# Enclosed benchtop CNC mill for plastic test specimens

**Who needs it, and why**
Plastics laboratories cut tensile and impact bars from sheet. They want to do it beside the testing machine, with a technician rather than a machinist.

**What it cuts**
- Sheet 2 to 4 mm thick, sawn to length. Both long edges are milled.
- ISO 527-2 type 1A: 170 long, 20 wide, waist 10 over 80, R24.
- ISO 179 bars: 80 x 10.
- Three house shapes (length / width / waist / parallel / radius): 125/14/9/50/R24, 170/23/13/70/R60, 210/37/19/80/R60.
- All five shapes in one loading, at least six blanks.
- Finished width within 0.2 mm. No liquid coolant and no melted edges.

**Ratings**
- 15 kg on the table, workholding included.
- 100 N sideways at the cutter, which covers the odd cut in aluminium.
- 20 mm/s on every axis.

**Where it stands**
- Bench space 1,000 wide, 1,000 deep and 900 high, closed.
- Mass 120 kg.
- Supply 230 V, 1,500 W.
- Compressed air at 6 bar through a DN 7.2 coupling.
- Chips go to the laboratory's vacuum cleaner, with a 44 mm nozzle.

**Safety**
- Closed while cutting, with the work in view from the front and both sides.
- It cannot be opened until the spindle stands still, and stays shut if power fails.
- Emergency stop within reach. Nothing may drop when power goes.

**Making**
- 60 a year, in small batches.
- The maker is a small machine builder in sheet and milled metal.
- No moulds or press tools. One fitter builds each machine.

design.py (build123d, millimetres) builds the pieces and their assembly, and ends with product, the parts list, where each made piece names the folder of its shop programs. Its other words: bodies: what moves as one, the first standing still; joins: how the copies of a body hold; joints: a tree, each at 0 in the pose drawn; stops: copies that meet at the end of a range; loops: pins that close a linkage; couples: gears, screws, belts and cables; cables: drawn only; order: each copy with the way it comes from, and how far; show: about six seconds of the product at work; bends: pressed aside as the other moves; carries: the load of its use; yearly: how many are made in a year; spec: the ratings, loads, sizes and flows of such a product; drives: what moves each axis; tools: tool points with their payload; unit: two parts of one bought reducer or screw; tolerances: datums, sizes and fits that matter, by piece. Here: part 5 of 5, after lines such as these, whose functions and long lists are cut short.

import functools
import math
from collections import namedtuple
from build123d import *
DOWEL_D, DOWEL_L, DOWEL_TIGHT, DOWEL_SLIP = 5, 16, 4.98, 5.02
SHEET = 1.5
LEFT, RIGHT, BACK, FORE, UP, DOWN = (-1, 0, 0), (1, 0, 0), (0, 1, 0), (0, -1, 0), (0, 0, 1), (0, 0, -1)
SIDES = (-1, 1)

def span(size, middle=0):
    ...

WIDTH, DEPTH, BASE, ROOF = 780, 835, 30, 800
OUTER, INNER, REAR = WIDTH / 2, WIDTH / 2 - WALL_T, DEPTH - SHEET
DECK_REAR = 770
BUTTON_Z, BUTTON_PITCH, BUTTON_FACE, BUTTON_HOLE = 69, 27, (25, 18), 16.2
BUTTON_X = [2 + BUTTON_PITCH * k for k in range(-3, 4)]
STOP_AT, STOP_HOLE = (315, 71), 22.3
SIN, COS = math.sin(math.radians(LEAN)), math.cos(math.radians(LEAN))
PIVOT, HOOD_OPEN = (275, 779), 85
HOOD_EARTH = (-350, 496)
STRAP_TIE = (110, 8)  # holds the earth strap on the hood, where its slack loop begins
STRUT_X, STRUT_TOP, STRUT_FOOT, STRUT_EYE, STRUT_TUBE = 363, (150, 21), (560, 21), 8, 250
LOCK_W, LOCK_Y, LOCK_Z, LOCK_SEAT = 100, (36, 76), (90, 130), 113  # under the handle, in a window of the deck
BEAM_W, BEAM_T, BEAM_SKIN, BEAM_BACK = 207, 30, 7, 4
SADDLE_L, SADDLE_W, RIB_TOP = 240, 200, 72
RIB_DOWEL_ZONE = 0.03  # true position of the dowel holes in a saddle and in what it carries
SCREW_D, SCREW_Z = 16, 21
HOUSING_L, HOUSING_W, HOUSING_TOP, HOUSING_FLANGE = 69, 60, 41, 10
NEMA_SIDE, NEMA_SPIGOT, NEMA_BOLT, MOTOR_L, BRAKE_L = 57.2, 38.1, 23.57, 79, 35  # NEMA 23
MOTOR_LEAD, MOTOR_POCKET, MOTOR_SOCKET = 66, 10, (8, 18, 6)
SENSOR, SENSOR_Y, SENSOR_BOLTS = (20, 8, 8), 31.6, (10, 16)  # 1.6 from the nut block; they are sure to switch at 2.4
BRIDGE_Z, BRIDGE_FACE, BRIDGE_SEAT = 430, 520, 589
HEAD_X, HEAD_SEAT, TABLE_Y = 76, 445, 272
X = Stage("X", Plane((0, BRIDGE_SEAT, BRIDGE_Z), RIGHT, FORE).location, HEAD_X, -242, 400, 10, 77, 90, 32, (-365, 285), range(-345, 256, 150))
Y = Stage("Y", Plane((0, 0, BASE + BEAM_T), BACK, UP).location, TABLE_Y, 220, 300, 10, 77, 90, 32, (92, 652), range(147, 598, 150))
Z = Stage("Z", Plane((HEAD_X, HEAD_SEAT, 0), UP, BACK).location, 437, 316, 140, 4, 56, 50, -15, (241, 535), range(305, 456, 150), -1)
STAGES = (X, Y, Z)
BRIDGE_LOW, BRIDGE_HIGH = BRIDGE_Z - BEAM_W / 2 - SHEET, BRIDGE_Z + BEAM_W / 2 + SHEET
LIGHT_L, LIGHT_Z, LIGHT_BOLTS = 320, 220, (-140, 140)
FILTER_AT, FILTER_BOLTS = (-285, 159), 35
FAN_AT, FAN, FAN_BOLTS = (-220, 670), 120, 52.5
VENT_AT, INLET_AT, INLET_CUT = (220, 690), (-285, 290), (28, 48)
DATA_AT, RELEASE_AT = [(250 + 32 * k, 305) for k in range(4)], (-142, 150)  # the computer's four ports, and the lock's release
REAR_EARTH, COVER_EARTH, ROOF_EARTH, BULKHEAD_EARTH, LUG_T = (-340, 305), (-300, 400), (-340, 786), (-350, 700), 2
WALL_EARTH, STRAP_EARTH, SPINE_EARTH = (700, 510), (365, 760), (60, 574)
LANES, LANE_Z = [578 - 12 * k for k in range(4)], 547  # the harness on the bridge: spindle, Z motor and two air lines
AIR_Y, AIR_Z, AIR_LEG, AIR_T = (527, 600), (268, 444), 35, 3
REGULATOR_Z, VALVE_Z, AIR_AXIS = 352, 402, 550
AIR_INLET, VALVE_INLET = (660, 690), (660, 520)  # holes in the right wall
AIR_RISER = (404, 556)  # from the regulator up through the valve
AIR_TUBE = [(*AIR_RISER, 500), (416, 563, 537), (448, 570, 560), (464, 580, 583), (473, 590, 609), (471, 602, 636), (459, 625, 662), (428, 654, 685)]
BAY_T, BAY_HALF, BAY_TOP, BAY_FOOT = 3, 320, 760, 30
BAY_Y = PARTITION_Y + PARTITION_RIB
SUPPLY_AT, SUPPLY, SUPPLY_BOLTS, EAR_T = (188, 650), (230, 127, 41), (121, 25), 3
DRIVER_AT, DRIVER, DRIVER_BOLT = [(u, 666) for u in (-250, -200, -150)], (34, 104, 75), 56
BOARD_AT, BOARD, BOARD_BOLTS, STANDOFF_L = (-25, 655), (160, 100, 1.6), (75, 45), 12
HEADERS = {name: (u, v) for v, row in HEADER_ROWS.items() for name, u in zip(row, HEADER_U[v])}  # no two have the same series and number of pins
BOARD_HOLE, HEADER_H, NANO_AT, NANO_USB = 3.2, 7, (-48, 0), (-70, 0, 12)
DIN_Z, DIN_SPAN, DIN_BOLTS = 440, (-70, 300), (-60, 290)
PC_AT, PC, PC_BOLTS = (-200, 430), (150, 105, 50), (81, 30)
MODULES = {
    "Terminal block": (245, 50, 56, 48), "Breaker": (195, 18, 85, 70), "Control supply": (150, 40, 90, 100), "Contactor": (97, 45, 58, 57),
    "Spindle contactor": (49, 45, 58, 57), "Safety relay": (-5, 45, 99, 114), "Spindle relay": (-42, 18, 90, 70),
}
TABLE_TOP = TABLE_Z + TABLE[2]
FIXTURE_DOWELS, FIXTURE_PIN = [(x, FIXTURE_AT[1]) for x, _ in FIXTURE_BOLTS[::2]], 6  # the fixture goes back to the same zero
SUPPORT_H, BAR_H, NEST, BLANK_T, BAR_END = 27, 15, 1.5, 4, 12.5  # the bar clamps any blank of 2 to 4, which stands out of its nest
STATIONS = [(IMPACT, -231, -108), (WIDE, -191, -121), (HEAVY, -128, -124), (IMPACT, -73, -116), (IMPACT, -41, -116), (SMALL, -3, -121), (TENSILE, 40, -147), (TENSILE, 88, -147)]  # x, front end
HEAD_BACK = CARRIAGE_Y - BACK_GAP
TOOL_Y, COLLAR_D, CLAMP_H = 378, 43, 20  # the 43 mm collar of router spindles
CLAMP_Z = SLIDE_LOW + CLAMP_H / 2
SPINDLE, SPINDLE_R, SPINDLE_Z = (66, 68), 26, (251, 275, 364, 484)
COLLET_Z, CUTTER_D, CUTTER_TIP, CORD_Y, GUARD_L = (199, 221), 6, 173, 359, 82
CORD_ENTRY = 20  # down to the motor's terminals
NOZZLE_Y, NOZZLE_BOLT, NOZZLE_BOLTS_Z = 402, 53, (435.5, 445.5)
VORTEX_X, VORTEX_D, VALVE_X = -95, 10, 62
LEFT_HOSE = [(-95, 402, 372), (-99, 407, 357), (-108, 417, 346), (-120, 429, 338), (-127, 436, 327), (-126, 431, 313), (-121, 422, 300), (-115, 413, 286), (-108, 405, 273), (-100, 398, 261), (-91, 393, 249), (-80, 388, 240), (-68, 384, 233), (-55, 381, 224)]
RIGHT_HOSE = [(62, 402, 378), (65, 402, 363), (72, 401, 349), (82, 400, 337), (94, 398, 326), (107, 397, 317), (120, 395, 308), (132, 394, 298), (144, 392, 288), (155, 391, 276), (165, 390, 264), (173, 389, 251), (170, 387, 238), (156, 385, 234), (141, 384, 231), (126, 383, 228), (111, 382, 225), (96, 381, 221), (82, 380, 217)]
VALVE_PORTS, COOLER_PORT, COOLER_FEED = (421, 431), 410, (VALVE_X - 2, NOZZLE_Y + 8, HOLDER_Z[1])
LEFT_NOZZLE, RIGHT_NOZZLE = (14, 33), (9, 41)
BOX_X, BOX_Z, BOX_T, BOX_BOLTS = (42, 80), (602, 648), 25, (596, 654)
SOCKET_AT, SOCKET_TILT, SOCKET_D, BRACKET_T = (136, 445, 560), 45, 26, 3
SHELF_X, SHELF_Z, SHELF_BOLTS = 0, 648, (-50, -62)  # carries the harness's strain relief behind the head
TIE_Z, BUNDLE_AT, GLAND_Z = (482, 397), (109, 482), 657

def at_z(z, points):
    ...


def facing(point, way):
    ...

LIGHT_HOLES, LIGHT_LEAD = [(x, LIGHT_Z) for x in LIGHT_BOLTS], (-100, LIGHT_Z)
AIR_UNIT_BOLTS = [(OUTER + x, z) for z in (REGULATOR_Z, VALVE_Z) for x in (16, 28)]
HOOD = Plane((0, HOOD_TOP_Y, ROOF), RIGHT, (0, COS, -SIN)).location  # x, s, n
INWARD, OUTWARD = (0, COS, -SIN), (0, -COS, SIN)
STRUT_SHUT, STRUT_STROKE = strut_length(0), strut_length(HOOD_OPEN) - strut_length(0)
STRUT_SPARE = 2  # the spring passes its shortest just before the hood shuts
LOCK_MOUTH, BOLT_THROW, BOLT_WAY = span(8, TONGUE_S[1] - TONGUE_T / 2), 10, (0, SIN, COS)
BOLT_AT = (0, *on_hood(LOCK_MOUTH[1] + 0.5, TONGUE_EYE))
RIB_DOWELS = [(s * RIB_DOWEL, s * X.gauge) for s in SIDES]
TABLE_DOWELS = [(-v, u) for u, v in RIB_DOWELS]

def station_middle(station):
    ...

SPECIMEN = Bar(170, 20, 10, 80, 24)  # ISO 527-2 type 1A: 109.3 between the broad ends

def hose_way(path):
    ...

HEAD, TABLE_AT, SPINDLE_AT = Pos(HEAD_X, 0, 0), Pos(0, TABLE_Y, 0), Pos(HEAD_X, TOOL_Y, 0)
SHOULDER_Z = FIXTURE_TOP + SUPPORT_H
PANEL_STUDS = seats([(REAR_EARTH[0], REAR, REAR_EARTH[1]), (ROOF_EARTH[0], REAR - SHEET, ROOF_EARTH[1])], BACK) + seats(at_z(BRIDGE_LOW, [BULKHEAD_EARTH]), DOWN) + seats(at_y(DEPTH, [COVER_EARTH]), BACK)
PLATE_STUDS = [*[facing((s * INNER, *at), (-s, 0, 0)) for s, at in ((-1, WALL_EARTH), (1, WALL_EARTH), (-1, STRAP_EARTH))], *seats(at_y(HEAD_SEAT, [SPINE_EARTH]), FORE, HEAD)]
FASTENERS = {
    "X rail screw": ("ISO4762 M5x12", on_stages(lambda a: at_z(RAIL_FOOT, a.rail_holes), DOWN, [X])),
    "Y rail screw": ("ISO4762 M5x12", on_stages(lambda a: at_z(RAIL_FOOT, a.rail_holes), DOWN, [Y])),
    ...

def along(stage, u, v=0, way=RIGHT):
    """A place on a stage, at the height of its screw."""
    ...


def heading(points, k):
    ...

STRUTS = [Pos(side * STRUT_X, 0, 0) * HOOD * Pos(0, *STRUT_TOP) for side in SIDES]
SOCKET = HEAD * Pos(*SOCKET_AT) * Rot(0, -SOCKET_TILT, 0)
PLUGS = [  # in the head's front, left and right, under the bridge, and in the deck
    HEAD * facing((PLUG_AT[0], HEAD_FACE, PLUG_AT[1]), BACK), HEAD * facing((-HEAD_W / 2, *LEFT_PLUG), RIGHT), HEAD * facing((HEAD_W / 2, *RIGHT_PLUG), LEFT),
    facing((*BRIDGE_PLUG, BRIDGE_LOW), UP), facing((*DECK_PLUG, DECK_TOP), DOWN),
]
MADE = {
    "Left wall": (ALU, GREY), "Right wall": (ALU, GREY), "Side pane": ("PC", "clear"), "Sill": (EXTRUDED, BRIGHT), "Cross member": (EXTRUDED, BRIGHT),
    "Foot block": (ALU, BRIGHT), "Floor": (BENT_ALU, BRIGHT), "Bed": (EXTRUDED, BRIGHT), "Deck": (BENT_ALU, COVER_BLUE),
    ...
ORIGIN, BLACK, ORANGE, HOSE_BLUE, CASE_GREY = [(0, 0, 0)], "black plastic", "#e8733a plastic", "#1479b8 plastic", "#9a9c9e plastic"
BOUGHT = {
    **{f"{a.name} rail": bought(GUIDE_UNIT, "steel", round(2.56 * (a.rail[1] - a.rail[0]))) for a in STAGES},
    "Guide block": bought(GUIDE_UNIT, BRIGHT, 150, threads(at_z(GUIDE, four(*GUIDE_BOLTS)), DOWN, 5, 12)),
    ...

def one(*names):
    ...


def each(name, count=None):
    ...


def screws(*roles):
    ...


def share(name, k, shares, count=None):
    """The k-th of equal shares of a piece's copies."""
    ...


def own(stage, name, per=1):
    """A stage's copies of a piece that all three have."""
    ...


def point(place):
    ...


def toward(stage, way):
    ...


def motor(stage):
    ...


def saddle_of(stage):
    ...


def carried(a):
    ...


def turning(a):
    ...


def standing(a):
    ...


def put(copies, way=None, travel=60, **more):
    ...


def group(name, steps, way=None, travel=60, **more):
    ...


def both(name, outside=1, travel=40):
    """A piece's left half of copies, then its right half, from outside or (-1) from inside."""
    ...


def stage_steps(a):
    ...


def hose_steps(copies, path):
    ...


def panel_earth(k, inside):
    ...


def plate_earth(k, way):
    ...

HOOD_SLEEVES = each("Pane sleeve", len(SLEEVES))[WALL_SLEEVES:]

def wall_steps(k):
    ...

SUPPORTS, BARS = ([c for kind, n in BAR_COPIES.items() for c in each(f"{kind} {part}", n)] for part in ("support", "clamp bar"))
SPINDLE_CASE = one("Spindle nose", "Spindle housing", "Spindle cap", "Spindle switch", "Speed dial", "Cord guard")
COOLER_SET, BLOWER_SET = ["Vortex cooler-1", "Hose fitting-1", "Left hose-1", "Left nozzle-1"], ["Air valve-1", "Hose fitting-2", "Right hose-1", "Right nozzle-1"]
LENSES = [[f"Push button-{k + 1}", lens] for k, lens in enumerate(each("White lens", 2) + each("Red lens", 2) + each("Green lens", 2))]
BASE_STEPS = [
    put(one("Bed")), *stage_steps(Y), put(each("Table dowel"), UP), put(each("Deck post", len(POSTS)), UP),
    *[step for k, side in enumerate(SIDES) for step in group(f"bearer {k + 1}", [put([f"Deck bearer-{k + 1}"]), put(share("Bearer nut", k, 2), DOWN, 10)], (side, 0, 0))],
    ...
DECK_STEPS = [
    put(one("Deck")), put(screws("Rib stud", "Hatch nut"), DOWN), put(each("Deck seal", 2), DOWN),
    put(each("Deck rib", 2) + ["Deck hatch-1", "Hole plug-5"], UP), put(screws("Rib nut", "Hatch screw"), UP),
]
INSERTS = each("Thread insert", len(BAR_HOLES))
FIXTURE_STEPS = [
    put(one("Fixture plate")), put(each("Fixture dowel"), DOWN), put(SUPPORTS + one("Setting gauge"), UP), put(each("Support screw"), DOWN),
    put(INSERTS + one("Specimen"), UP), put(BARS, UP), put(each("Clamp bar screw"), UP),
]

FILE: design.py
BRIDGE_STEPS = [
    put(one("Bridge beam")), *stage_steps(X), put(each("Carriage dowel"), FORE),
    *group("bridge cover", [put(one("Bridge cover")), put(each("Bridge seal", 2), BACK, 120), put(each("Seal screw"), FORE), put(each("Seal nut"), BACK, 120)], FORE, 120), put(["Hole plug-4"], DOWN),
    put(share("Cover screw", 0, 2), DOWN), put(share("Cover screw", 1, 2), UP), put(one("Strain relief"), UP), put(each("Relief screw"), UP),
]
PARTITION_STEPS = [put(one("Partition")), *group("junction", [put(one("Junction cover")), put(each("Junction nut"), FORE, 10)], FORE), put(each("Junction screw"), BACK)]
BULKHEAD_STEPS = [
    put(one("Bulkhead")), *both("Bulkhead nut", -1, 10), put(each("Plate foot nut"), DOWN, 10), put(one("Snap bush"), BACK), put(one("Work light"), FORE), put(each("Light screw"), BACK),
    put(each("Harness clip", 2) + one("Mains filter"), BACK), put(screws("Clip screw", "Filter screw"), FORE), put(each("Filter nut"), BACK), *panel_earth(3, UP),
]
HEAD_STEPS = [
    put(one("Head spine")), put(each("Spine dowel"), FORE), *stage_steps(Z), put(each("Slide dowel"), BACK), put(each("Head cap", 2), BACK, 80), put(each("Head cap screw"), FORE), *plate_earth(4, BACK),
    *group("head back", [put(one("Head back")), put(each("Head back nut") + each("Head seal", 2), FORE, 10)], BACK), put(each("Head back screw"), BACK),
    put(one("Carriage plate", "Distributor"), BACK), put(screws("Slide screw", "Distributor screw"), BACK),
    *group("shelf", [put(one("Harness shelf")), put(each("Shelf nut"), DOWN, 10), put(["Strain relief-2"], UP), put(each("Head relief screw"), UP)], BACK), put(each("Shelf screw"), BACK),
    *group("head cover", [put(one("Head cover")), put(each("Socket bracket nut"), LEFT, 10)], FORE, 90), put(one("Cable gland", "Gland sleeve"), RIGHT),
    *both("Head cover screw"), *[put([c], way) for c, way in zip(each("Hole plug", 3), (FORE, LEFT, RIGHT))], put(each("Cable tie", 2), RIGHT),
    put(one("Slide plate"), FORE), put(each("Spine screw"), FORE), put(each("Clamp dowel"), FORE), put(one("Spindle clamp"), FORE), put(each("Clamp screw"), FORE),
    *group("spindle", [put(SPINDLE_CASE + one("Spindle shaft")), *[put([c], DOWN) for c in one("Collet", "Collet nut", "Cutter")]], UP, 100), put(one("Pinch screw"), FORE),
    *group("socket", [put(one("Socket bracket")), put(one("Socket clip"), FORE), put(one("Socket screw"), BACK)], RIGHT), put(each("Socket bracket screw"), RIGHT), put(one("Spindle socket"), FORE, 40),
]
NOZZLE_STEPS = [
    put(one("Cooler holder"), FORE), put(each("Holder screw"), FORE), *group("cooler", hose_steps(COOLER_SET, LEFT_HOSE), FORE, 100), put(one("Cooler cap"), FORE), put(each("Cooler screw"), FORE),
    *group("blower", hose_steps(BLOWER_SET, RIGHT_HOSE), (0.5, -1, 0), 100), put(each("Valve screw"), FORE),
]
BAY_STEPS = [
    put(one("Electronics plate")), put(screws("Standoff", "Driver nut", "Device nut"), FORE), put(one("Drive supply", "Computer", "DIN rail") + each("Stepper driver", 3), BACK), put(screws("Device screw", "Driver screw"), BACK),
    put(one(*MODULES), BACK), put(one("Controller board"), BACK), put(each("Board screw"), BACK),
]
STRIP_STEPS = [
    put(one("Control strip")), *[put(pair, FORE) for pair in LENSES], put(one("Key switch", "Keys"), FORE), put(each("Button nut", 7), BACK),
    put(one("Stop collar", "Stop knob"), FORE), put(one("Panel nut"), BACK), put(one("Stop contacts"), BACK),
]
REAR_STEPS = [
    put(one("Rear panel")), put(each("Service nut"), FORE, 10), put(one("Mains inlet", "Screen socket", "Network socket", "Lock release") + each("USB socket", 2), BACK), put(each("Panel nut", len(DATA_AT) + 2)[1:], FORE),
    put(one("Extraction port"), BACK, 80), put(each("Port screw"), FORE), *panel_earth(1, FORE),
]
SERVICE_STEPS = [put(one("Service cover")), put(one("Fan"), FORE), put(one("Fan filter"), BACK), put(each("Fan screw"), BACK), put(each("Fan nut"), FORE), *panel_earth(4, FORE)]
AIR_STEPS = [put(one("Air bracket")), put(one("Regulator"), RIGHT), put(one("Solenoid valve", "Valve coil"), RIGHT), put(each("Air unit screw"), FORE)]
HOOD_LUG = [f"Earth lug-{len(PANEL_STUDS + PLATE_STUDS) + 1}"]
HOOD_RAILS = [step for k, side in enumerate(SIDES) for step in group(f"hood rail {k + 1}", [put([f"Hood rail-{k + 1}"]), put([f"Hood dowel-{k + 1}"], (-side, 0, 0), 20)], (side, 0, 0), 20)]
HOOD_STEPS = [
    put(one("Hood frame")), put(one("Hood pane", "Strap tie") + each("Bumper", 2) + HOOD_LUG, INWARD), put(HOOD_SLEEVES, INWARD), *group("hood bar", [put(one("Hood bar")), *HOOD_RAILS], INWARD),
    put(screws("Hood screw", "Hood earth screw", "Hood rail screw"), OUTWARD), put(each("Hood nut"), INWARD), put(one("Handle"), OUTWARD), put(each("Handle screw"), INWARD), put(one("Lock tongue"), INWARD), put(each("Tongue screw"), INWARD),
]
STRUT_STEPS = [
    {"put": [f"{name}-{k + 1}" for name in names], "path": [[-side * inward, 0, 0], [0, 240, 0], [0, 0, 580]]}
    for k, side in enumerate(SIDES) for inward, *names in ((35, "Strut post", "Strut bush"), (28, "Gas spring tube", "Gas spring rod"), (35, "Strut post screw", "Strut bush screw"))
]
ORDER = [
    *group("base", BASE_STEPS), *group("deck", DECK_STEPS, UP), put(screws("Deck screw", "Post screw"), UP),
    put(one("Table"), UP), put(each("Table screw"), UP), put(each("Slot nut", 4)[:2], LEFT), put(each("Slot nut", 4)[2:], RIGHT, 160),
    *group("portal", [*group("bridge", BRIDGE_STEPS), *wall_steps(0), *wall_steps(1)], UP, 300), *both("Sill screw"),
    *group("partition", PARTITION_STEPS, UP, 300), *both("Partition screw"),
    *group("bulkhead", BULKHEAD_STEPS, BACK, 230), *both("Bulkhead screw"),
    *group("head", HEAD_STEPS, FORE, 600), put(each("Carriage screw"), FORE),
    *NOZZLE_STEPS, *group("fixture", FIXTURE_STEPS, path=[[0, 0, FIXTURE_PIN + 1], [0, -450, 0]]), put(each("Fixture screw"), UP, 30),
    *group("electrics", BAY_STEPS, BACK, 230), put(each("Plate screw"), BACK), put(each("Plate foot screw"), UP), put(one("Air union"), LEFT, 20), put(one("Wall bush"), RIGHT, 20),
    *group("control strip", STRIP_STEPS, FORE), put(each("Strip screw") + share("Panel corner screw", 0, 2), FORE),
    *group("air unit", AIR_STEPS, RIGHT), put(each("Air bracket screw"), RIGHT), put(each("Tube fitting", 2), RIGHT),
    *group("hood", HOOD_STEPS, OUTWARD, 120, aside={"Lock bolt-1": [-BOLT_THROW * v for v in BOLT_WAY]}),
    *[put([f"Pivot bush-{k + 1}"], (side, 0, 0)) for k, side in enumerate(SIDES)], *both("Pivot screw"), *STRUT_STEPS,
    *group("roof", [put(one("Roof")), *both("Roof nut", -1, 10), put(each("Roof rear nut"), FORE, 10), *panel_earth(2, FORE)], UP), *both("Roof screw"),
    *group("rear panel", REAR_STEPS, BACK, 80), put(each("Rear screw") + share("Panel corner screw", 1, 2), BACK),
    *group("service cover", SERVICE_STEPS, BACK), put(each("Service screw"), BACK),
]


BODIES = {
    "frame": one("Left wall"),
    "table": carried(Y) + one("Table", "Fixture plate", "Setting gauge", "Specimen") + SUPPORTS + INSERTS + BARS + each("Slot nut", 4)
    + screws("Table screw", "Table dowel", "Fixture screw", "Fixture dowel", "Support screw", "Clamp bar screw"),
    "head": carried(X) + carried(Z) + one("Carriage plate") + screws("Carriage screw", "Carriage dowel", "Slide screw", "Slide dowel"),
    "slide": standing(Z) + one("Z brake", "Head spine", "Head cover", "Head back", "Socket bracket", "Socket clip", "Spindle socket", "Cable gland", "Gland sleeve", "Distributor", "Harness shelf")
    + each("Hole plug", 3) + each("Head cap", 2) + each("Head seal", 2) + each("Cable tie", 2)
    + screws("Spine screw", "Spine dowel", "Head cap screw", "Head back screw", "Head back nut", "Distributor screw", "Head cover screw", "Socket bracket screw", "Socket bracket nut", "Socket screw")
    + screws("Shelf screw", "Shelf nut", "Head relief screw") + ["Strain relief-2", "Plate earth screw-4", f"Earth lug-{len(PANEL_STUDS) + 4}"]
    + one("Slide plate", "Spindle clamp", "Cooler holder", "Cooler cap") + SPINDLE_CASE + COOLER_SET + BLOWER_SET
    + screws("Clamp screw", "Clamp dowel", "Pinch screw", "Holder screw", "Cooler screw", "Valve screw"),
    "spindle": one("Spindle shaft", "Collet", "Collet nut", "Cutter"),
    **{f"{a.name} screw": turning(a) for a in STAGES},
    "hood": one("Hood frame", "Hood pane", "Hood bar", "Lock tongue", "Handle", "Strap tie") + each("Hood rail", 2) + each("Strut bush", 2) + each("Bumper", 2) + HOOD_LUG + HOOD_SLEEVES
    + screws("Hood dowel", "Hood screw", "Hood earth screw", "Hood nut", "Hood rail screw", "Handle screw", "Tongue screw", "Strut bush screw"),
    "lock bolt": one("Lock bolt"),
    **{f"spring {part} {k}": [f"Gas spring {part}-{k}"] for k in (1, 2) for part in ("tube", "rod")},
}
LINKS = {"X": ("frame", "head"), "Y": ("frame", "table"), "Z": ("head", "slide")}
LIFTED, UNLOCKED = {"Z": 100}, {"lock": -BOLT_THROW}
JOINTS = [
    *[{"name": a.name, "type": "slide", "on": LINKS[a.name][0], "moves": LINKS[a.name][1], "at": point(along(a, a.pose)), "axis": toward(a, RIGHT), "range": sorted(a.stops), **({} if a is Z else {"after": LIFTED})} for a in STAGES],
    *[{"name": f"{a.name} screw", "type": "hinge", "on": LINKS[a.name][a.sense < 0], "moves": f"{a.name} screw", "at": point(along(a, a.motor - HOUSING_L)), "axis": toward(a, RIGHT)} for a in STAGES],
    {"name": "spindle", "type": "hinge", "on": "slide", "moves": "spindle", "at": [HEAD_X, TOOL_Y, CLAMP_Z], "axis": DOWN},
    {"name": "hood", "type": "hinge", "on": "frame", "moves": "hood", "at": [0, *PIVOT], "axis": LEFT, "range": [0, HOOD_OPEN], "after": UNLOCKED, "holds_by": ["Gas spring tube-1", "Gas spring rod-1"]},
    {"name": "lock", "type": "slide", "on": "frame", "moves": "lock bolt", "at": BOLT_AT, "axis": BOLT_WAY, "range": [-BOLT_THROW, 0]},
    *[{"name": f"spring swing {k + 1}", "type": "hinge", "on": "frame", "moves": f"spring tube {k + 1}", "at": point(place), "axis": LEFT} for k, place in enumerate(STRUTS)],
    *[{"name": f"spring stroke {k + 1}", "type": "slide", "on": f"spring tube {k + 1}", "moves": f"spring rod {k + 1}", "at": point(place * Pos(0, STRUT_TUBE)), "axis": [0, -SIN, -COS], "range": [-STRUT_SPARE, STRUT_STROKE]} for k, place in enumerate(STRUTS)],
]
PRESSED = {"Table dowel": "Saddle-2", "Carriage dowel": "Saddle-1", "Spine dowel": "Head spine-1", "Slide dowel": "Z saddle-1", "Clamp dowel": "Slide plate-1", "Bulkhead nut": "Bulkhead-1", "Plate foot nut": "Bulkhead-1",
           "Roof nut": "Roof-1", "Roof rear nut": "Roof-1", "Junction nut": "Junction cover-1", "Socket bracket nut": "Head cover-1", "Standoff": "Electronics plate-1",
           "Driver nut": "Electronics plate-1", "Hatch nut": "Deck-1", "Shelf nut": "Harness shelf-1", "Device nut": "Electronics plate-1", "Service nut": "Rear panel-1",
           "Rib stud": "Deck-1", "Bridge dowel": "Bridge beam-1", "Fixture dowel": "Fixture plate-1", "Head back nut": "Head back-1"}
JOINS = [
    *[[c, host, "press"] for role, host in PRESSED.items() for c in each(role)],
    *[[dowel, rail, "press"] for dowel, rail in zip(each("Hood dowel"), each("Hood rail", 2))],
    *[[c, host, "press"] for a, host in zip(STAGES, one("Bridge beam", "Bed", "Head spine")) for c in own(a, "Axis dowel")],
    *[[c, bearer, "press"] for k, bearer in enumerate(each("Deck bearer", 2)) for c in share("Bearer nut", k, 2)],
    *[[c, host, "snap"] for c, host in zip(each("Hole plug", len(PLUGS)), one("Head cover", "Head cover", "Head cover", "Bridge cover", "Deck"))],
    *[[own(a, "Coupling")[0], shaft, "clamp"] for a in STAGES for shaft in (f"{a.name} ball screw-1", motor(a)[1])],
    *[[own(a, "Clip")[0], f"{a.name} ball screw-1", "snap"] for a in STAGES],
    *[[c, host, "glue"] for name, host in (("Deck seal", "Deck-1"), ("Bridge seal", "Bridge cover-1"), ("Head seal", "Head back-1"), ("Cable tie", "Head cover-1"), ("Bumper", "Hood frame-1")) for c in each(name, 2)],
    *[[c, "DIN rail-1", "snap"] for c in one(*MODULES)],
    ["Spindle socket-1", "Socket clip-1", "snap"], ["Setting gauge-1", "Fixture plate-1", "rests"], ["Cable gland-1", "Head cover-1", "snap"], ["Mains inlet-1", "Rear panel-1", "snap"],
    ["Snap bush-1", "Bulkhead-1", "snap"], ["Wall bush-1", "Right wall-1", "snap"], ["Strap tie-1", "Hood frame-1", "glue"],
    *[[line[2], end, "snap"] for line in (COOLER_SET, BLOWER_SET) for end in line[1::2]],
    ["Spindle nose-1", "Spindle clamp-1", "clamp"], ["Vortex cooler-1", "Cooler cap-1", "clamp"],
    ["Cutter-1", "Collet-1", "clamp"],
]
RIBS = {"Bridge seal": saddle_of(X) + screws("Carriage screw", "Carriage dowel"), "Deck seal": saddle_of(Y), "Head seal": saddle_of(Z) + screws("Slide screw", "Slide dowel")}  # what parts the lips


# ---------------------------------------------------------------- cables
# 230 V, 10 A: inlet with fuse and main switch, filter, terminal block, breaker; from there the control supply and the contactor.
# 230 V behind the contactor: the drive supply (1.5 A) and, through spindle contactor and spindle relay, the spindle's socket (4.6 A).
# 48 V, 6 A, from the drive supply: three stepper drivers, each 4.2 A peak on a 4 x 0.75 mm2 motor lead; no encoders.
# 24 V, 2.5 A, from the control supply: computer (0.6 A), safety relay with two contactor coils and the guard lock (0.8 A), and the board
# (0.9 A, fused at 2 A). The computer's screen, keyboard, memory stick and network are plugged in at the rear panel.
# The board makes 9 V for its controller. It gives step, direction and enable to each driver; it reads the six limit switches, the buttons
# and the safety relay; it switches Z brake (0.2 A), air valve (0.13 A), spindle relay and lamps; it feeds light (0.2 A) and fan (0.13 A).
# Buttons from the left: power on, hood release, stop, fault reset, start, mode key, enabling. The safety relay reads the stop button,
# the guard lock's contacts, the key, the enabling button (each on two channels), power on, hood release, and both contactors' mirror contacts.
# Stop button: both contactors drop, the drivers' safe torque off acts, and the board's SAFE (brake) and RUN (spindle relay, air) go dead.
# Hood release: the same, but the first contactor stays in, so the drivers keep 48 V and their place in the step. Only 15 s after the
# spindle contactor has dropped does the relay feed the lock's solenoid. Without power the lock's spring keeps the hood shut.
# Set-up: with the key turned, and only while the enabling button is held, the axes move with the hood open; spindle and air stay off.
# A mirror contact that fails to close bars the next start. The terminal block earths both walls, roof, bulkhead, rear panel and
# service cover, each at its own stud; a strap earths the hood, and a core of the Z motor's cable the head.
BEND = 3.3  # diameters
MAINS, SIGNAL, EARTH, AIR = "black rubber", "#6f7173 plastic", "#8fb32a plastic", "black plastic"


def waypoint(body, at, way):
    return [body, [round(v, 2) for v in Vector(at)], [round(v, 4) for v in Vector(way).normalized()]]


def runs(d, corners, body="frame"):
    """Straight runs between corners, each of which is bent round."""
    points = [Vector(p) for p in corners]
    ways = [(b - a).normalized() for a, b in zip(points, points[1:])]
    found = [waypoint(body, points[0], ways[0])]
    for p, a, b in zip(points[1:], ways, ways[1:]):
        lead = BEND * d * math.tan(math.radians(a.get_angle(b)) / 2)
        found += [waypoint(body, p - a * lead, a), waypoint(body, p + b * lead, b)]
    return found + [waypoint(body, points[-1], ways[-1])]


def cable(d, finish, through):
    return {"d": d, "finish": finish, "through": through}


def lead(d, finish, *corners, body="frame"):
    return cable(d, finish, runs(d, corners, body))


def in_bay(u, z, out):
    return -u, BAY_Y + BAY_T + out, z


def header(name, shift=0):
    return in_bay(BOARD_AT[0] + HEADERS[name][0] + shift, BOARD_AT[1] + HEADERS[name][1], STANDOFF_L - BAY_T + BOARD[2] + HEADER_H)


def terminal(name, end, shift=0):
    """On the upper (1) or lower (-1) shoulder of a module."""
    u, _, high, deep = MODULES[name]
    return in_bay(u + shift, DIN_Z + end * 0.4 * high, 0.6 * deep)


def driver_plug(stage, z):
    u, middle = DRIVER_AT[STAGES.index(stage)]
    return in_bay(u, middle + z, DRIVER[2] + 12)


def supply_terminal(u):
    return in_bay(SUPPLY_AT[0] + u, SUPPLY_AT[1] - 55, SUPPLY[2])


def computer_port(u):
    return in_bay(PC_AT[0] + u, PC_AT[1] + 40, PC[2])


def over(end, y):
    return end[0], y, end[2]


def into(end, y):
    return [over(end, y), end]


def bridge(d, finish, start, end, y):
    return lead(d, finish, start, over(start, y), *into(end, y))


def harness(d, finish, start, y, k, on_head, tail=()):
    """From the bay through the junction cover and a strain relief, along the bridge and in a loop to the head's strain relief."""
    x, lane, (middle, r), high = HARNESS_X[k], LANES[k], HARNESS_LOOPS[k], SHELF_Z + LANE_Z - BRIDGE_HIGH
    fixed = runs(d, [*start, (x, y, LANE_Z), (x, lane, LANE_Z), (middle, lane, LANE_Z)]) + [waypoint("frame", (middle - r, lane, LANE_Z + r), UP)]
    return cable(d, finish, fixed + runs(d, [(HEAD_X + SHELF_X - 90, lane, high + 20), (HEAD_X + SHELF_X - 40, lane, high), (HEAD_X + SHELF_X + 15, lane, high), *on_head], "slide") + list(tail))


def air_line(k, x, y, z):
    """Down the head's side, and in a hanging loop to the manifold on the slide."""
    union = (INNER - 24, AIR_INLET[0] + 12 * k - 30, AIR_INLET[1])
    start = [union, (HARNESS_X[k], *union[1:])]
    side = [(x, LANES[k], 634), (x, BUNDLE_AT[1] - 5, 634), (x, BUNDLE_AT[1] - 5, TIE_Z[1] - 8)]
    loop = [waypoint("slide", (x + 46, 440, 315), (-0.1, -1, -0.1)), *runs(8, [(x + 8, y, 365), (x - 2, y, z), (HEAD_X + VALVE_X + 10, y, z)], "slide")]
    return harness(8, AIR, start, union[1], k, side, loop)


def earth(end, shift, y, *from_lug):
    return lead(3, EARTH, *from_lug, *into(terminal("Terminal block", end, shift), y))


def shaft(x, y, end, behind):
    """From under the deck up the rear shaft, through the harness clips."""
    return [(x, y, 110), (x, y, 340), over((end[0], 0, end[2] - 60), behind), *into(end, behind)]


HARNESS_X, HARNESS_LOOPS = (286, 300, 314, 328), [(-89, 72), (-97, 75), (-89, 72), (-81, 69)]
BOX = [HEAD_X + x for x in BOX_X]
BOX_Y, Z_MOTOR_Y, LEAD_Z = HEAD_BACK + 14, HEAD_SEAT + SCREW_Z, Z.motor + MOTOR_LEAD
BEAM_Y, BED_Z, BEHIND_BUTTONS = BRIDGE_SEAT - 3, BASE + BEAM_T + 3, 34
X_LEAD, Y_LEAD, LANE, MOTOR_PLUG = X.motor + MOTOR_LEAD, Y.motor + MOTOR_LEAD, SENSOR_Y + 1, NEMA_SIDE / 2 - MOTOR_SOCKET[2]
CORD_LOOP = [((74, 324, 608), (0, -1, 0.3)), ((97, 300, 614), (1, 0, 0.1)), ((121, 324, 615), BACK)]  # 270 of cord
SOCKET_IN, SOCKET_OUT, SOCKET_WAY = point(SOCKET * Pos(0, 0, -58)), point(SOCKET * Pos(0, 0, 56)), Vector(1, 1.1, -0.6)
NANO = in_bay(BOARD_AT[0] + NANO_USB[0], BOARD_AT[1] + NANO_USB[1], STANDOFF_L - BAY_T + NANO_USB[2])
STRAP = [point(HOOD * Pos(HOOD_EARTH[0], s, STRAP_TIE[1])) for s in (HOOD_EARTH[1] - 3, STRAP_TIE[0] - 8)]
STRAP_LOOP = [waypoint(body, (HOOD_EARTH[0], y, z), BACK) for body, y, z in (("hood", 245, 717), ("frame", 305, 660))]  # slack for the hood's whole swing
CABLES = [
    # mains
    lead(7, MAINS, (INLET_AT[0], 820, INLET_AT[1] - 24), (INLET_AT[0], 820, 245), (FILTER_AT[0], 787, 212), (FILTER_AT[0], 787, FILTER_AT[1] + 32)),
    lead(7, MAINS, (FILTER_AT[0] + 26, 787, 180), (-230, 787, 180), *into(terminal("Terminal block", -1, -15), 787)),
    earth(-1, 15, 720, (REAR_EARTH[0], REAR - 2, REAR_EARTH[1] + 5), (REAR_EARTH[0], 800, 350)),
    earth(-1, 5, 735, (COVER_EARTH[0], DEPTH - 2, COVER_EARTH[1] - 5), (COVER_EARTH[0], 815, 360), (-130, 815, 360), (-130, 770, 375)),
    earth(-1, 22, 690, (BULKHEAD_EARTH[0] + 5, BULKHEAD_EARTH[1], BRIDGE_LOW + 2), (-300, 690, 350)),
    earth(1, 22, 690, (2 - INNER, WALL_EARTH[0], WALL_EARTH[1] - 5), (-350, 690, 470)),
    earth(1, 15, 800, (ROOF_EARTH[0], REAR - SHEET - 2, ROOF_EARTH[1] - 5), (ROOF_EARTH[0], 810, 750), (ROOF_EARTH[0], 810, 520)),
    earth(1, 8, 700, (INNER - 2, WALL_EARTH[0], WALL_EARTH[1] - 5), (350, 700, 498), (-220, 700, 498)),
    cable(3, EARTH, [*runs(3, STRAP, "hood"), *STRAP_LOOP, waypoint("frame", (2 - INNER, STRAP_EARTH[0], STRAP_EARTH[1] - 5), (-1, 0, 1))]),
    lead(3, EARTH, (BOX[0] + 4, BOX_Y, BOX_Z[0]), (BOX[0] + 4, BOX_Y, 568), (HEAD_X + 20, BOX_Y, 568), (HEAD_X + 20, 496, 568), (HEAD_X + SPINE_EARTH[0], 496, 568),
         (HEAD_X + SPINE_EARTH[0], HEAD_SEAT + 2, SPINE_EARTH[1] - 5), body="slide"),
    bridge(5, MAINS, terminal("Terminal block", 1), terminal("Breaker", 1), 700),
    bridge(5, MAINS, terminal("Breaker", -1, -4), terminal("Control supply", -1), 715),
    bridge(5, MAINS, terminal("Breaker", -1, 4), terminal("Contactor", -1, 14), 730),
    bridge(6, MAINS, terminal("Contactor", 1, 14), supply_terminal(60), 745),
    bridge(5, MAINS, terminal("Contactor", 1, -4), terminal("Spindle contactor", 1, 4), 705),
    bridge(5, MAINS, terminal("Spindle contactor", -1, 14), terminal("Spindle relay", 1, 4), 765),
    harness(7, MAINS, [terminal("Spindle relay", 1, -4), over(terminal("Spindle relay", 1, -4), 700), (90, 700, LANE_Z)], 700, 0,
            [(187, LANES[0], 634), (187, 489, 634), (187, 489, 500), (277, 502, 498), (277, SOCKET_AT[1], 498), SOCKET_IN]),
    cable(6, MAINS, [*[waypoint("slide", (HEAD_X, CORD_Y, SPINDLE_Z[3] + z), UP) for z in (-CORD_ENTRY, GUARD_L)], *[waypoint("slide", *p) for p in CORD_LOOP], waypoint("slide", SOCKET_OUT, SOCKET_WAY)]),
    # 48 V and motors
    *[bridge(5, MAINS, supply_terminal(-30 - 20 * k), driver_plug(a, -14), 738 + 6 * k) for k, a in enumerate(STAGES)],
    lead(6, SIGNAL, (X_LEAD, BRIDGE_SEAT - SCREW_Z, BRIDGE_Z - MOTOR_PLUG), (X_LEAD, BRIDGE_SEAT - SCREW_Z, 381), (X_LEAD, 700, 381), (X_LEAD, 745, 480), *into(driver_plug(X, -36), 745)),
    lead(6, SIGNAL, (MOTOR_PLUG, Y_LEAD, 81), (54, Y_LEAD, 81), (48, 779, 81), *shaft(48, 779, driver_plug(Y, -36), 755)[1:]),
    harness(10, MAINS, [driver_plug(Z, -36), over(driver_plug(Z, -36), 752), (190, 752, LANE_Z)], 752, 1, [(sum(BOX) / 2, LANES[1], 628), (sum(BOX) / 2, HEAD_BACK + BOX_T, 628)]),
    lead(6, ORANGE, (BOX[1], 524, 640), (232, 524, GLAND_Z + 4), (232, BUNDLE_AT[1], GLAND_Z), (128, BUNDLE_AT[1], GLAND_Z), (128, Z_MOTOR_Y, LEAD_Z), (HEAD_X + MOTOR_PLUG, Z_MOTOR_Y, LEAD_Z), body="slide"),
    lead(3, SIGNAL, (BOX[0], BOX_Y, 636), (HEAD_X, BOX_Y, 636), (HEAD_X, Z_MOTOR_Y + 25, 636), body="slide"),
    bridge(3, SIGNAL, header("Brake"), driver_plug(Z, -26), 740),
    bridge(3, SIGNAL, header("Z limits"), driver_plug(Z, 14), 734),
    *[bridge(4, SIGNAL, header(f"{a.name} driver"), driver_plug(a, 34), 756 - 6 * k) for k, a in enumerate(STAGES)],
    # limit switches
    *[lead(3, SIGNAL, (u + SENSOR[0], BEAM_Y, BRIDGE_Z + side * LANE), (295, BEAM_Y, BRIDGE_Z + side * LANE), (330, 572, BRIDGE_Z + side * 58), (X_LEAD, 572, BRIDGE_Z + side * 58),
           (X_LEAD, 790, BRIDGE_Z + side * 58), *into(header("X limits", 2 * side), 790)) for (u, _), side in zip(X.sensors, (1, -1))],
    *[lead(3, SIGNAL, (side * LANE, u + SENSOR[0], BED_Z), (side * LANE, 790, BED_Z), *shaft(20 + 2 * side, 790, header("Y limits", 2 * side), 784)) for (u, _), side in zip(Y.sensors, SIDES)],
    *[lead(3, SIGNAL, (BOX[0], BOX_Y, z), (HEAD_X + side * 23, BOX_Y, z), (HEAD_X + side * 23, 497, 600), (HEAD_X + side * LANE, 486, 590), (HEAD_X + side * LANE, HEAD_SEAT + 3, 570),
           (HEAD_X + side * LANE, HEAD_SEAT + 3, u + SENSOR[0]), body="slide") for (u, _), side, z in zip(Z.sensors, (1, -1), (612, 620))],
    # 24 V, controls and stop circuit
    bridge(4, SIGNAL, terminal("Control supply", 1, 12), header("Power"), 722),
    bridge(4, SIGNAL, terminal("Control supply", 1), computer_port(-50), 772),
    bridge(4, SIGNAL, terminal("Control supply", 1, -12), terminal("Safety relay", 1, 16), 755),
    bridge(4, SIGNAL, terminal("Safety relay", -1, 19), terminal("Contactor", -1, -14), 722),
    bridge(4, SIGNAL, terminal("Safety relay", -1, 13), terminal("Spindle contactor", -1, -4), 714),
    *[bridge(3, SIGNAL, terminal("Safety relay", 1, -8 - 5 * k), driver_plug(a, 24), 760 + 4 * k) for k, a in enumerate(STAGES)],
    bridge(4, SIGNAL, terminal("Safety relay", 1, 4), header("Safety"), 728),
    bridge(3, SIGNAL, terminal("Spindle relay", -1), header("Spindle"), 712),
    *[bridge(2.5, SIGNAL, (a + 3, BEHIND_BUTTONS, z), (b - 3, BEHIND_BUTTONS, z), 48) for a, b in zip(BUTTON_X, BUTTON_X[1:]) for z in span(6, BUTTON_Z)],
    lead(6, SIGNAL, (BUTTON_X[-1] + 3, BEHIND_BUTTONS, BUTTON_Z), (BUTTON_X[-1] + 3, 62, BUTTON_Z), (130, 62, BUTTON_Z), (130, 786, BUTTON_Z), (41, 786, BUTTON_Z), *shaft(41, 786, header("Panel"), 764)[1:]),
    lead(5, SIGNAL, (STOP_AT[0], 46, STOP_AT[1]), (STOP_AT[0], 90, STOP_AT[1]), (142, 260, 78), (142, 779, 78), (34, 779, 92), *shaft(34, 779, terminal("Safety relay", -1, -7), 779)[1:2], *into(terminal("Safety relay", -1, -7), 779)),
    lead(3, SIGNAL, (BUTTON_X[0] - 3, BEHIND_BUTTONS, BUTTON_Z), (BUTTON_X[0] - 3, 62, BUTTON_Z), (-130, 62, BUTTON_Z), (-130, 778, BUTTON_Z), (20, 778, BUTTON_Z), (20, 778, 330), *into(terminal("Safety relay", -1, 3), 766)),
    lead(4, SIGNAL, (-LOCK_W / 2, 60, 102), (-136, 60, 102), (-136, 260, 80), (-136, 779, 80), (26, 779, 80), (26, 779, 330), *into(terminal("Safety relay", -1), 772)),
    lead(4, SIGNAL, (BUTTON_X[5], BEHIND_BUTTONS, BUTTON_Z), (BUTTON_X[5], 56, BUTTON_Z), (76, 62, 86), (122, 62, 86), (122, 799, 86), (28, 799, 86), (28, 785, 125), (28, 785, 330), *into(terminal("Safety relay", -1, -14), 785)),
    lead(5, MAINS, (-LOCK_W / 2, 54, 102), (RELEASE_AT[0], 54, 102), (RELEASE_AT[0], 260, 74), (RELEASE_AT[0], 787, 74), (RELEASE_AT[0], 787, RELEASE_AT[1]), (RELEASE_AT[0], DEPTH - 26, RELEASE_AT[1])),  # Bowden cable
    lead(4, SIGNAL, (LIGHT_LEAD[0], DECK_REAR - 3, LIGHT_Z), (LIGHT_LEAD[0], 798, LIGHT_Z), (LIGHT_LEAD[0], 798, 520), *into(header("Light"), 798)),
    lead(4, SIGNAL, (FAN_AT[0] + FAN / 2, 820, FAN_AT[1] + 25), (-120, 820, FAN_AT[1] + 25), (-120, 820, 560), (-60, 820, 560), *into(header("Fan"), 820)),
    *[lead(3, MAINS, (OUTER + x, AIR_AXIS - 8, VALVE_Z + 14), (OUTER + x, AIR_AXIS - 8, 446), (OUTER + x - 22, 555, z), (OUTER + 18, 590, VALVE_INLET[1] + v), (OUTER + 18, VALVE_INLET[0], VALVE_INLET[1] + v),
           (340, VALVE_INLET[0], VALVE_INLET[1] + v), (340, 806, VALVE_INLET[1] + v), *into(header("Valve", v / 2), 806)) for x, z, v in ((56, 476, -2), (61, 498, 2))],
    lead(3, MAINS, (OUTER + 44, 552, VALVE_Z + 38), (OUTER + 44, 552, 502), (OUTER + 24, 560, 526), (OUTER + 24, VALVE_INLET[0] + 3, VALVE_INLET[1]), (360, VALVE_INLET[0] + 3, VALVE_INLET[1]),
         (360, WALL_EARTH[0], VALVE_INLET[1]), (INNER - 2, WALL_EARTH[0], WALL_EARTH[1] + 5)),  # earths the valve
    lead(3, MAINS, (OUTER + 58, AIR_AXIS - 19, VALVE_Z), (OUTER + 58, 514, VALVE_Z), (AIR_UNIT_BOLTS[2][0], 514, VALVE_Z), (AIR_UNIT_BOLTS[2][0], AIR_Y[0] - 2, VALVE_Z)),  # and its coil
    lead(4, MAINS, computer_port(30), over(computer_port(30), 700), (128, 700, 560), (122, 700, NANO[2]), (122, *NANO[1:]), NANO),
    *[lead(4, MAINS, (x, DEPTH - 26, z), (x, 786, z), (x, 786, 380), *into(computer_port(10 - 15 * k), 720)) for k, (x, z) in enumerate(DATA_AT)],
    # air
    cable(6, "#2a9fd6 plastic", [waypoint("frame", (*AIR_RISER, VALVE_Z + 38), UP), *[waypoint("frame", p, heading(AIR_TUBE, k)) for k, p in enumerate(AIR_TUBE)], waypoint("frame", (OUTER, *AIR_INLET), LEFT)]),

    air_line(2, 190.5, NOZZLE_Y, VALVE_PORTS[0]), air_line(3, 179.5, COOLER_FEED[1], VALVE_PORTS[1]),
    lead(4, AIR, (HEAD_X + VORTEX_X + 17, NOZZLE_Y, COOLER_PORT), (38, NOZZLE_Y, COOLER_PORT), (38, 400, 468), (38, 428, 468), (110, 428, 468), point(HEAD * Pos(*COOLER_FEED[:2], 468)), point(HEAD * Pos(COOLER_FEED)), body="slide"),
]

SPECIMEN_X, SPECIMEN_Y = station_middle(STATIONS[-1])
OFFSET = CUTTER_D / 2 + 0.1
FLANK, WAIST, SWEEP = SPECIMEN.width / 2 + OFFSET, SPECIMEN.waist / 2 + OFFSET, SPECIMEN.radius - OFFSET
CUT_X, CUT_Y, CUT_Z, CUT_RUN = SPECIMEN_X - HEAD_X, TOOL_Y - TABLE_Y - SPECIMEN_Y, SHOULDER_Z - NEST - 1 - CUTTER_TIP, SPECIMEN.length / 2 + 5
ARC = [(WAIST + SWEEP * (1 - math.cos(t)), SPECIMEN.gauge / 2 + SWEEP * math.sin(t)) for t in (math.acos(1 - (FLANK - WAIST) / SWEEP) * k / 3 for k in range(4))]
CONTOUR = [(FLANK, CUT_RUN), *ARC[::-1], *[(x, -y) for x, y in ARC], (FLANK, -CUT_RUN)]  # the cutter's way along one flank


def flank(side, turned_so_far):
    return [
        {"move": {"X": CUT_X + side * x, "Y": CUT_Y - side * y, "spindle": turned_so_far + 12.5 * (CUT_RUN - y)}, "seconds": round(math.dist(before, (x, y)) / 140, 2), "steady": True}
        for before, (x, y) in zip(CONTOUR, CONTOUR[1:])
    ]


SHOW = [
    {"move": {"Z": 115}, "seconds": 0.5},
    {"move": {"X": -300, "Y": 245}, "seconds": 0.8},
    {"move": {"X": CUT_X - FLANK, "Y": CUT_Y + CUT_RUN, "spindle": 1080}, "seconds": 0.8},
    {"move": {"Z": CUT_Z, "spindle": 2160}, "seconds": 0.5},
    *flank(-1, 2160),
    {"move": {"Z": 60, "spindle": 4680}, "seconds": 0.2},
    {"move": {"X": CUT_X + FLANK, "spindle": 5040}, "seconds": 0.2},
    {"move": {"Z": CUT_Z, "spindle": 5400}, "seconds": 0.2},
    *flank(1, 5400),
    {"move": {"Z": 115, "spindle": 7920}, "seconds": 0.5},
    {"move": {"Y": -45}, "seconds": 0.4},
    {"move": UNLOCKED, "seconds": 0.2},
    {"move": {"hood": 80}, "seconds": 0.9},
]
RUNNING, HOLDING, EFFICIENCY = 1.0, 1.5, 0.9  # N m of a stepper; of a ball screw


def nozzle_mouth(path, size):
    return point(HEAD * facing(path[-1], hose_way(path)) * Pos(0, 0, size[1] - 2))


def thrust(torque, stage):
    return round(2000 * math.pi * torque * EFFICIENCY / stage.lead)


product = {
    "name": "Enclosed benchtop CNC mill for polymer test specimens",
    "yearly": 60,
    "pieces": {
        **{name: {"folder": name.lower().replace(" ", "_"), "material": material, "finish": finish} for name, (material, finish) in MADE.items()},
        **BOUGHT,
        **{role: {"bought": name, "finish": "zinc steel"} for role, (name, _) in FASTENERS.items()},
    },
    "tolerances": {
        name: {"features": [{"at": p, "position": RIB_DOWEL_ZONE} for p in at_z(z, holes)]}
        for name, z, holes in (("Saddle", RIB_TOP - DOWEL_L / 4, RIB_DOWELS), ("Table", DOWEL_L / 4, TABLE_DOWELS), ("Carriage plate", DOWEL_L / 4, RIB_DOWELS))
    },
    "bodies": BODIES,
    "joins": JOINS,
    "joints": JOINTS,
    "stops": [
        *[{"joint": a.name, "at": a.stops[0], "between": one(f"{a.name} ball nut") + own(a, "End buffer")} for a in STAGES],
        *[{"joint": a.name, "at": a.stops[1], "between": own(a, "Nut block") + own(a, "Drive buffer")} for a in STAGES],
        {"joint": "hood", "at": 0, "between": ["Bumper-1", "Left wall-1"]},
        {"joint": "hood", "at": HOOD_OPEN, "between": ["Gas spring rod-1", "Gas spring tube-1"]},
    ],
    "loops": [{"between": [f"spring rod {k + 1}", "hood"], "at": point(place * Pos(0, STRUT_SHUT)), "axis": LEFT} for k, place in enumerate(STRUTS)],
    "couples": [{"follows": f"{a.name} screw", "drive": a.name, "ratio": -360 * a.sense / a.lead, "between": one(f"{a.name} ball screw", f"{a.name} ball nut"), "unit": True} for a in STAGES],
    "bends": [[lips, c] for name, rib in RIBS.items() for lips in each(name, 2) for c in rib],
    "drives": [
        *[{"joint": a.name, "by": motor(a), "rated": thrust(RUNNING, a), "peak": thrust(HOLDING, a), "speed": 20, "brake": a is Z} for a in STAGES],
        {"joint": "lock", "by": one("Guard lock", "Lock bolt"), "rated": 5, "peak": 8, "speed": 100},
        {"joint": "spindle", "by": one("Spindle nose", "Spindle shaft"), "rated": 0.32, "peak": 0.6, "speed": 25000 * 6},
    ],
    "tools": [{"on": "Cutter-1", "at": [HEAD_X, TOOL_Y, CUTTER_TIP], "payload_kg": 1}, {"on": "Table-1", "at": [0, TABLE_Y, TABLE_TOP], "payload_kg": 15}],
    "cables": CABLES,
    "order": ORDER,
    "show": SHOW,
    "carries": [{"on": ["Fixture plate-1"], "newtons": 150}],
    "spec": {
        "size": [None, None, ROOF], "grams": 120000, "volts": 230, "watts": 1500,
        "loads": [{"on": "Cutter-1", "newtons": 100, "way": RIGHT, "at": [HEAD_X, TOOL_Y, CUTTER_TIP]}],  # a cut in aluminium
        "flows": [
            {"of": "air", "bar": 6, "in": point(HEAD * Pos(VORTEX_X + 15, NOZZLE_Y, COOLER_PORT)), "out": nozzle_mouth(LEFT_HOSE, LEFT_NOZZLE), "bore": 2.5},
            {"of": "air", "bar": 6, "in": point(HEAD * Pos(VALVE_X + 8, NOZZLE_Y, VALVE_PORTS[0])), "out": nozzle_mouth(RIGHT_HOSE, RIGHT_NOZZLE), "bore": 2.5},
        ],
    },
}
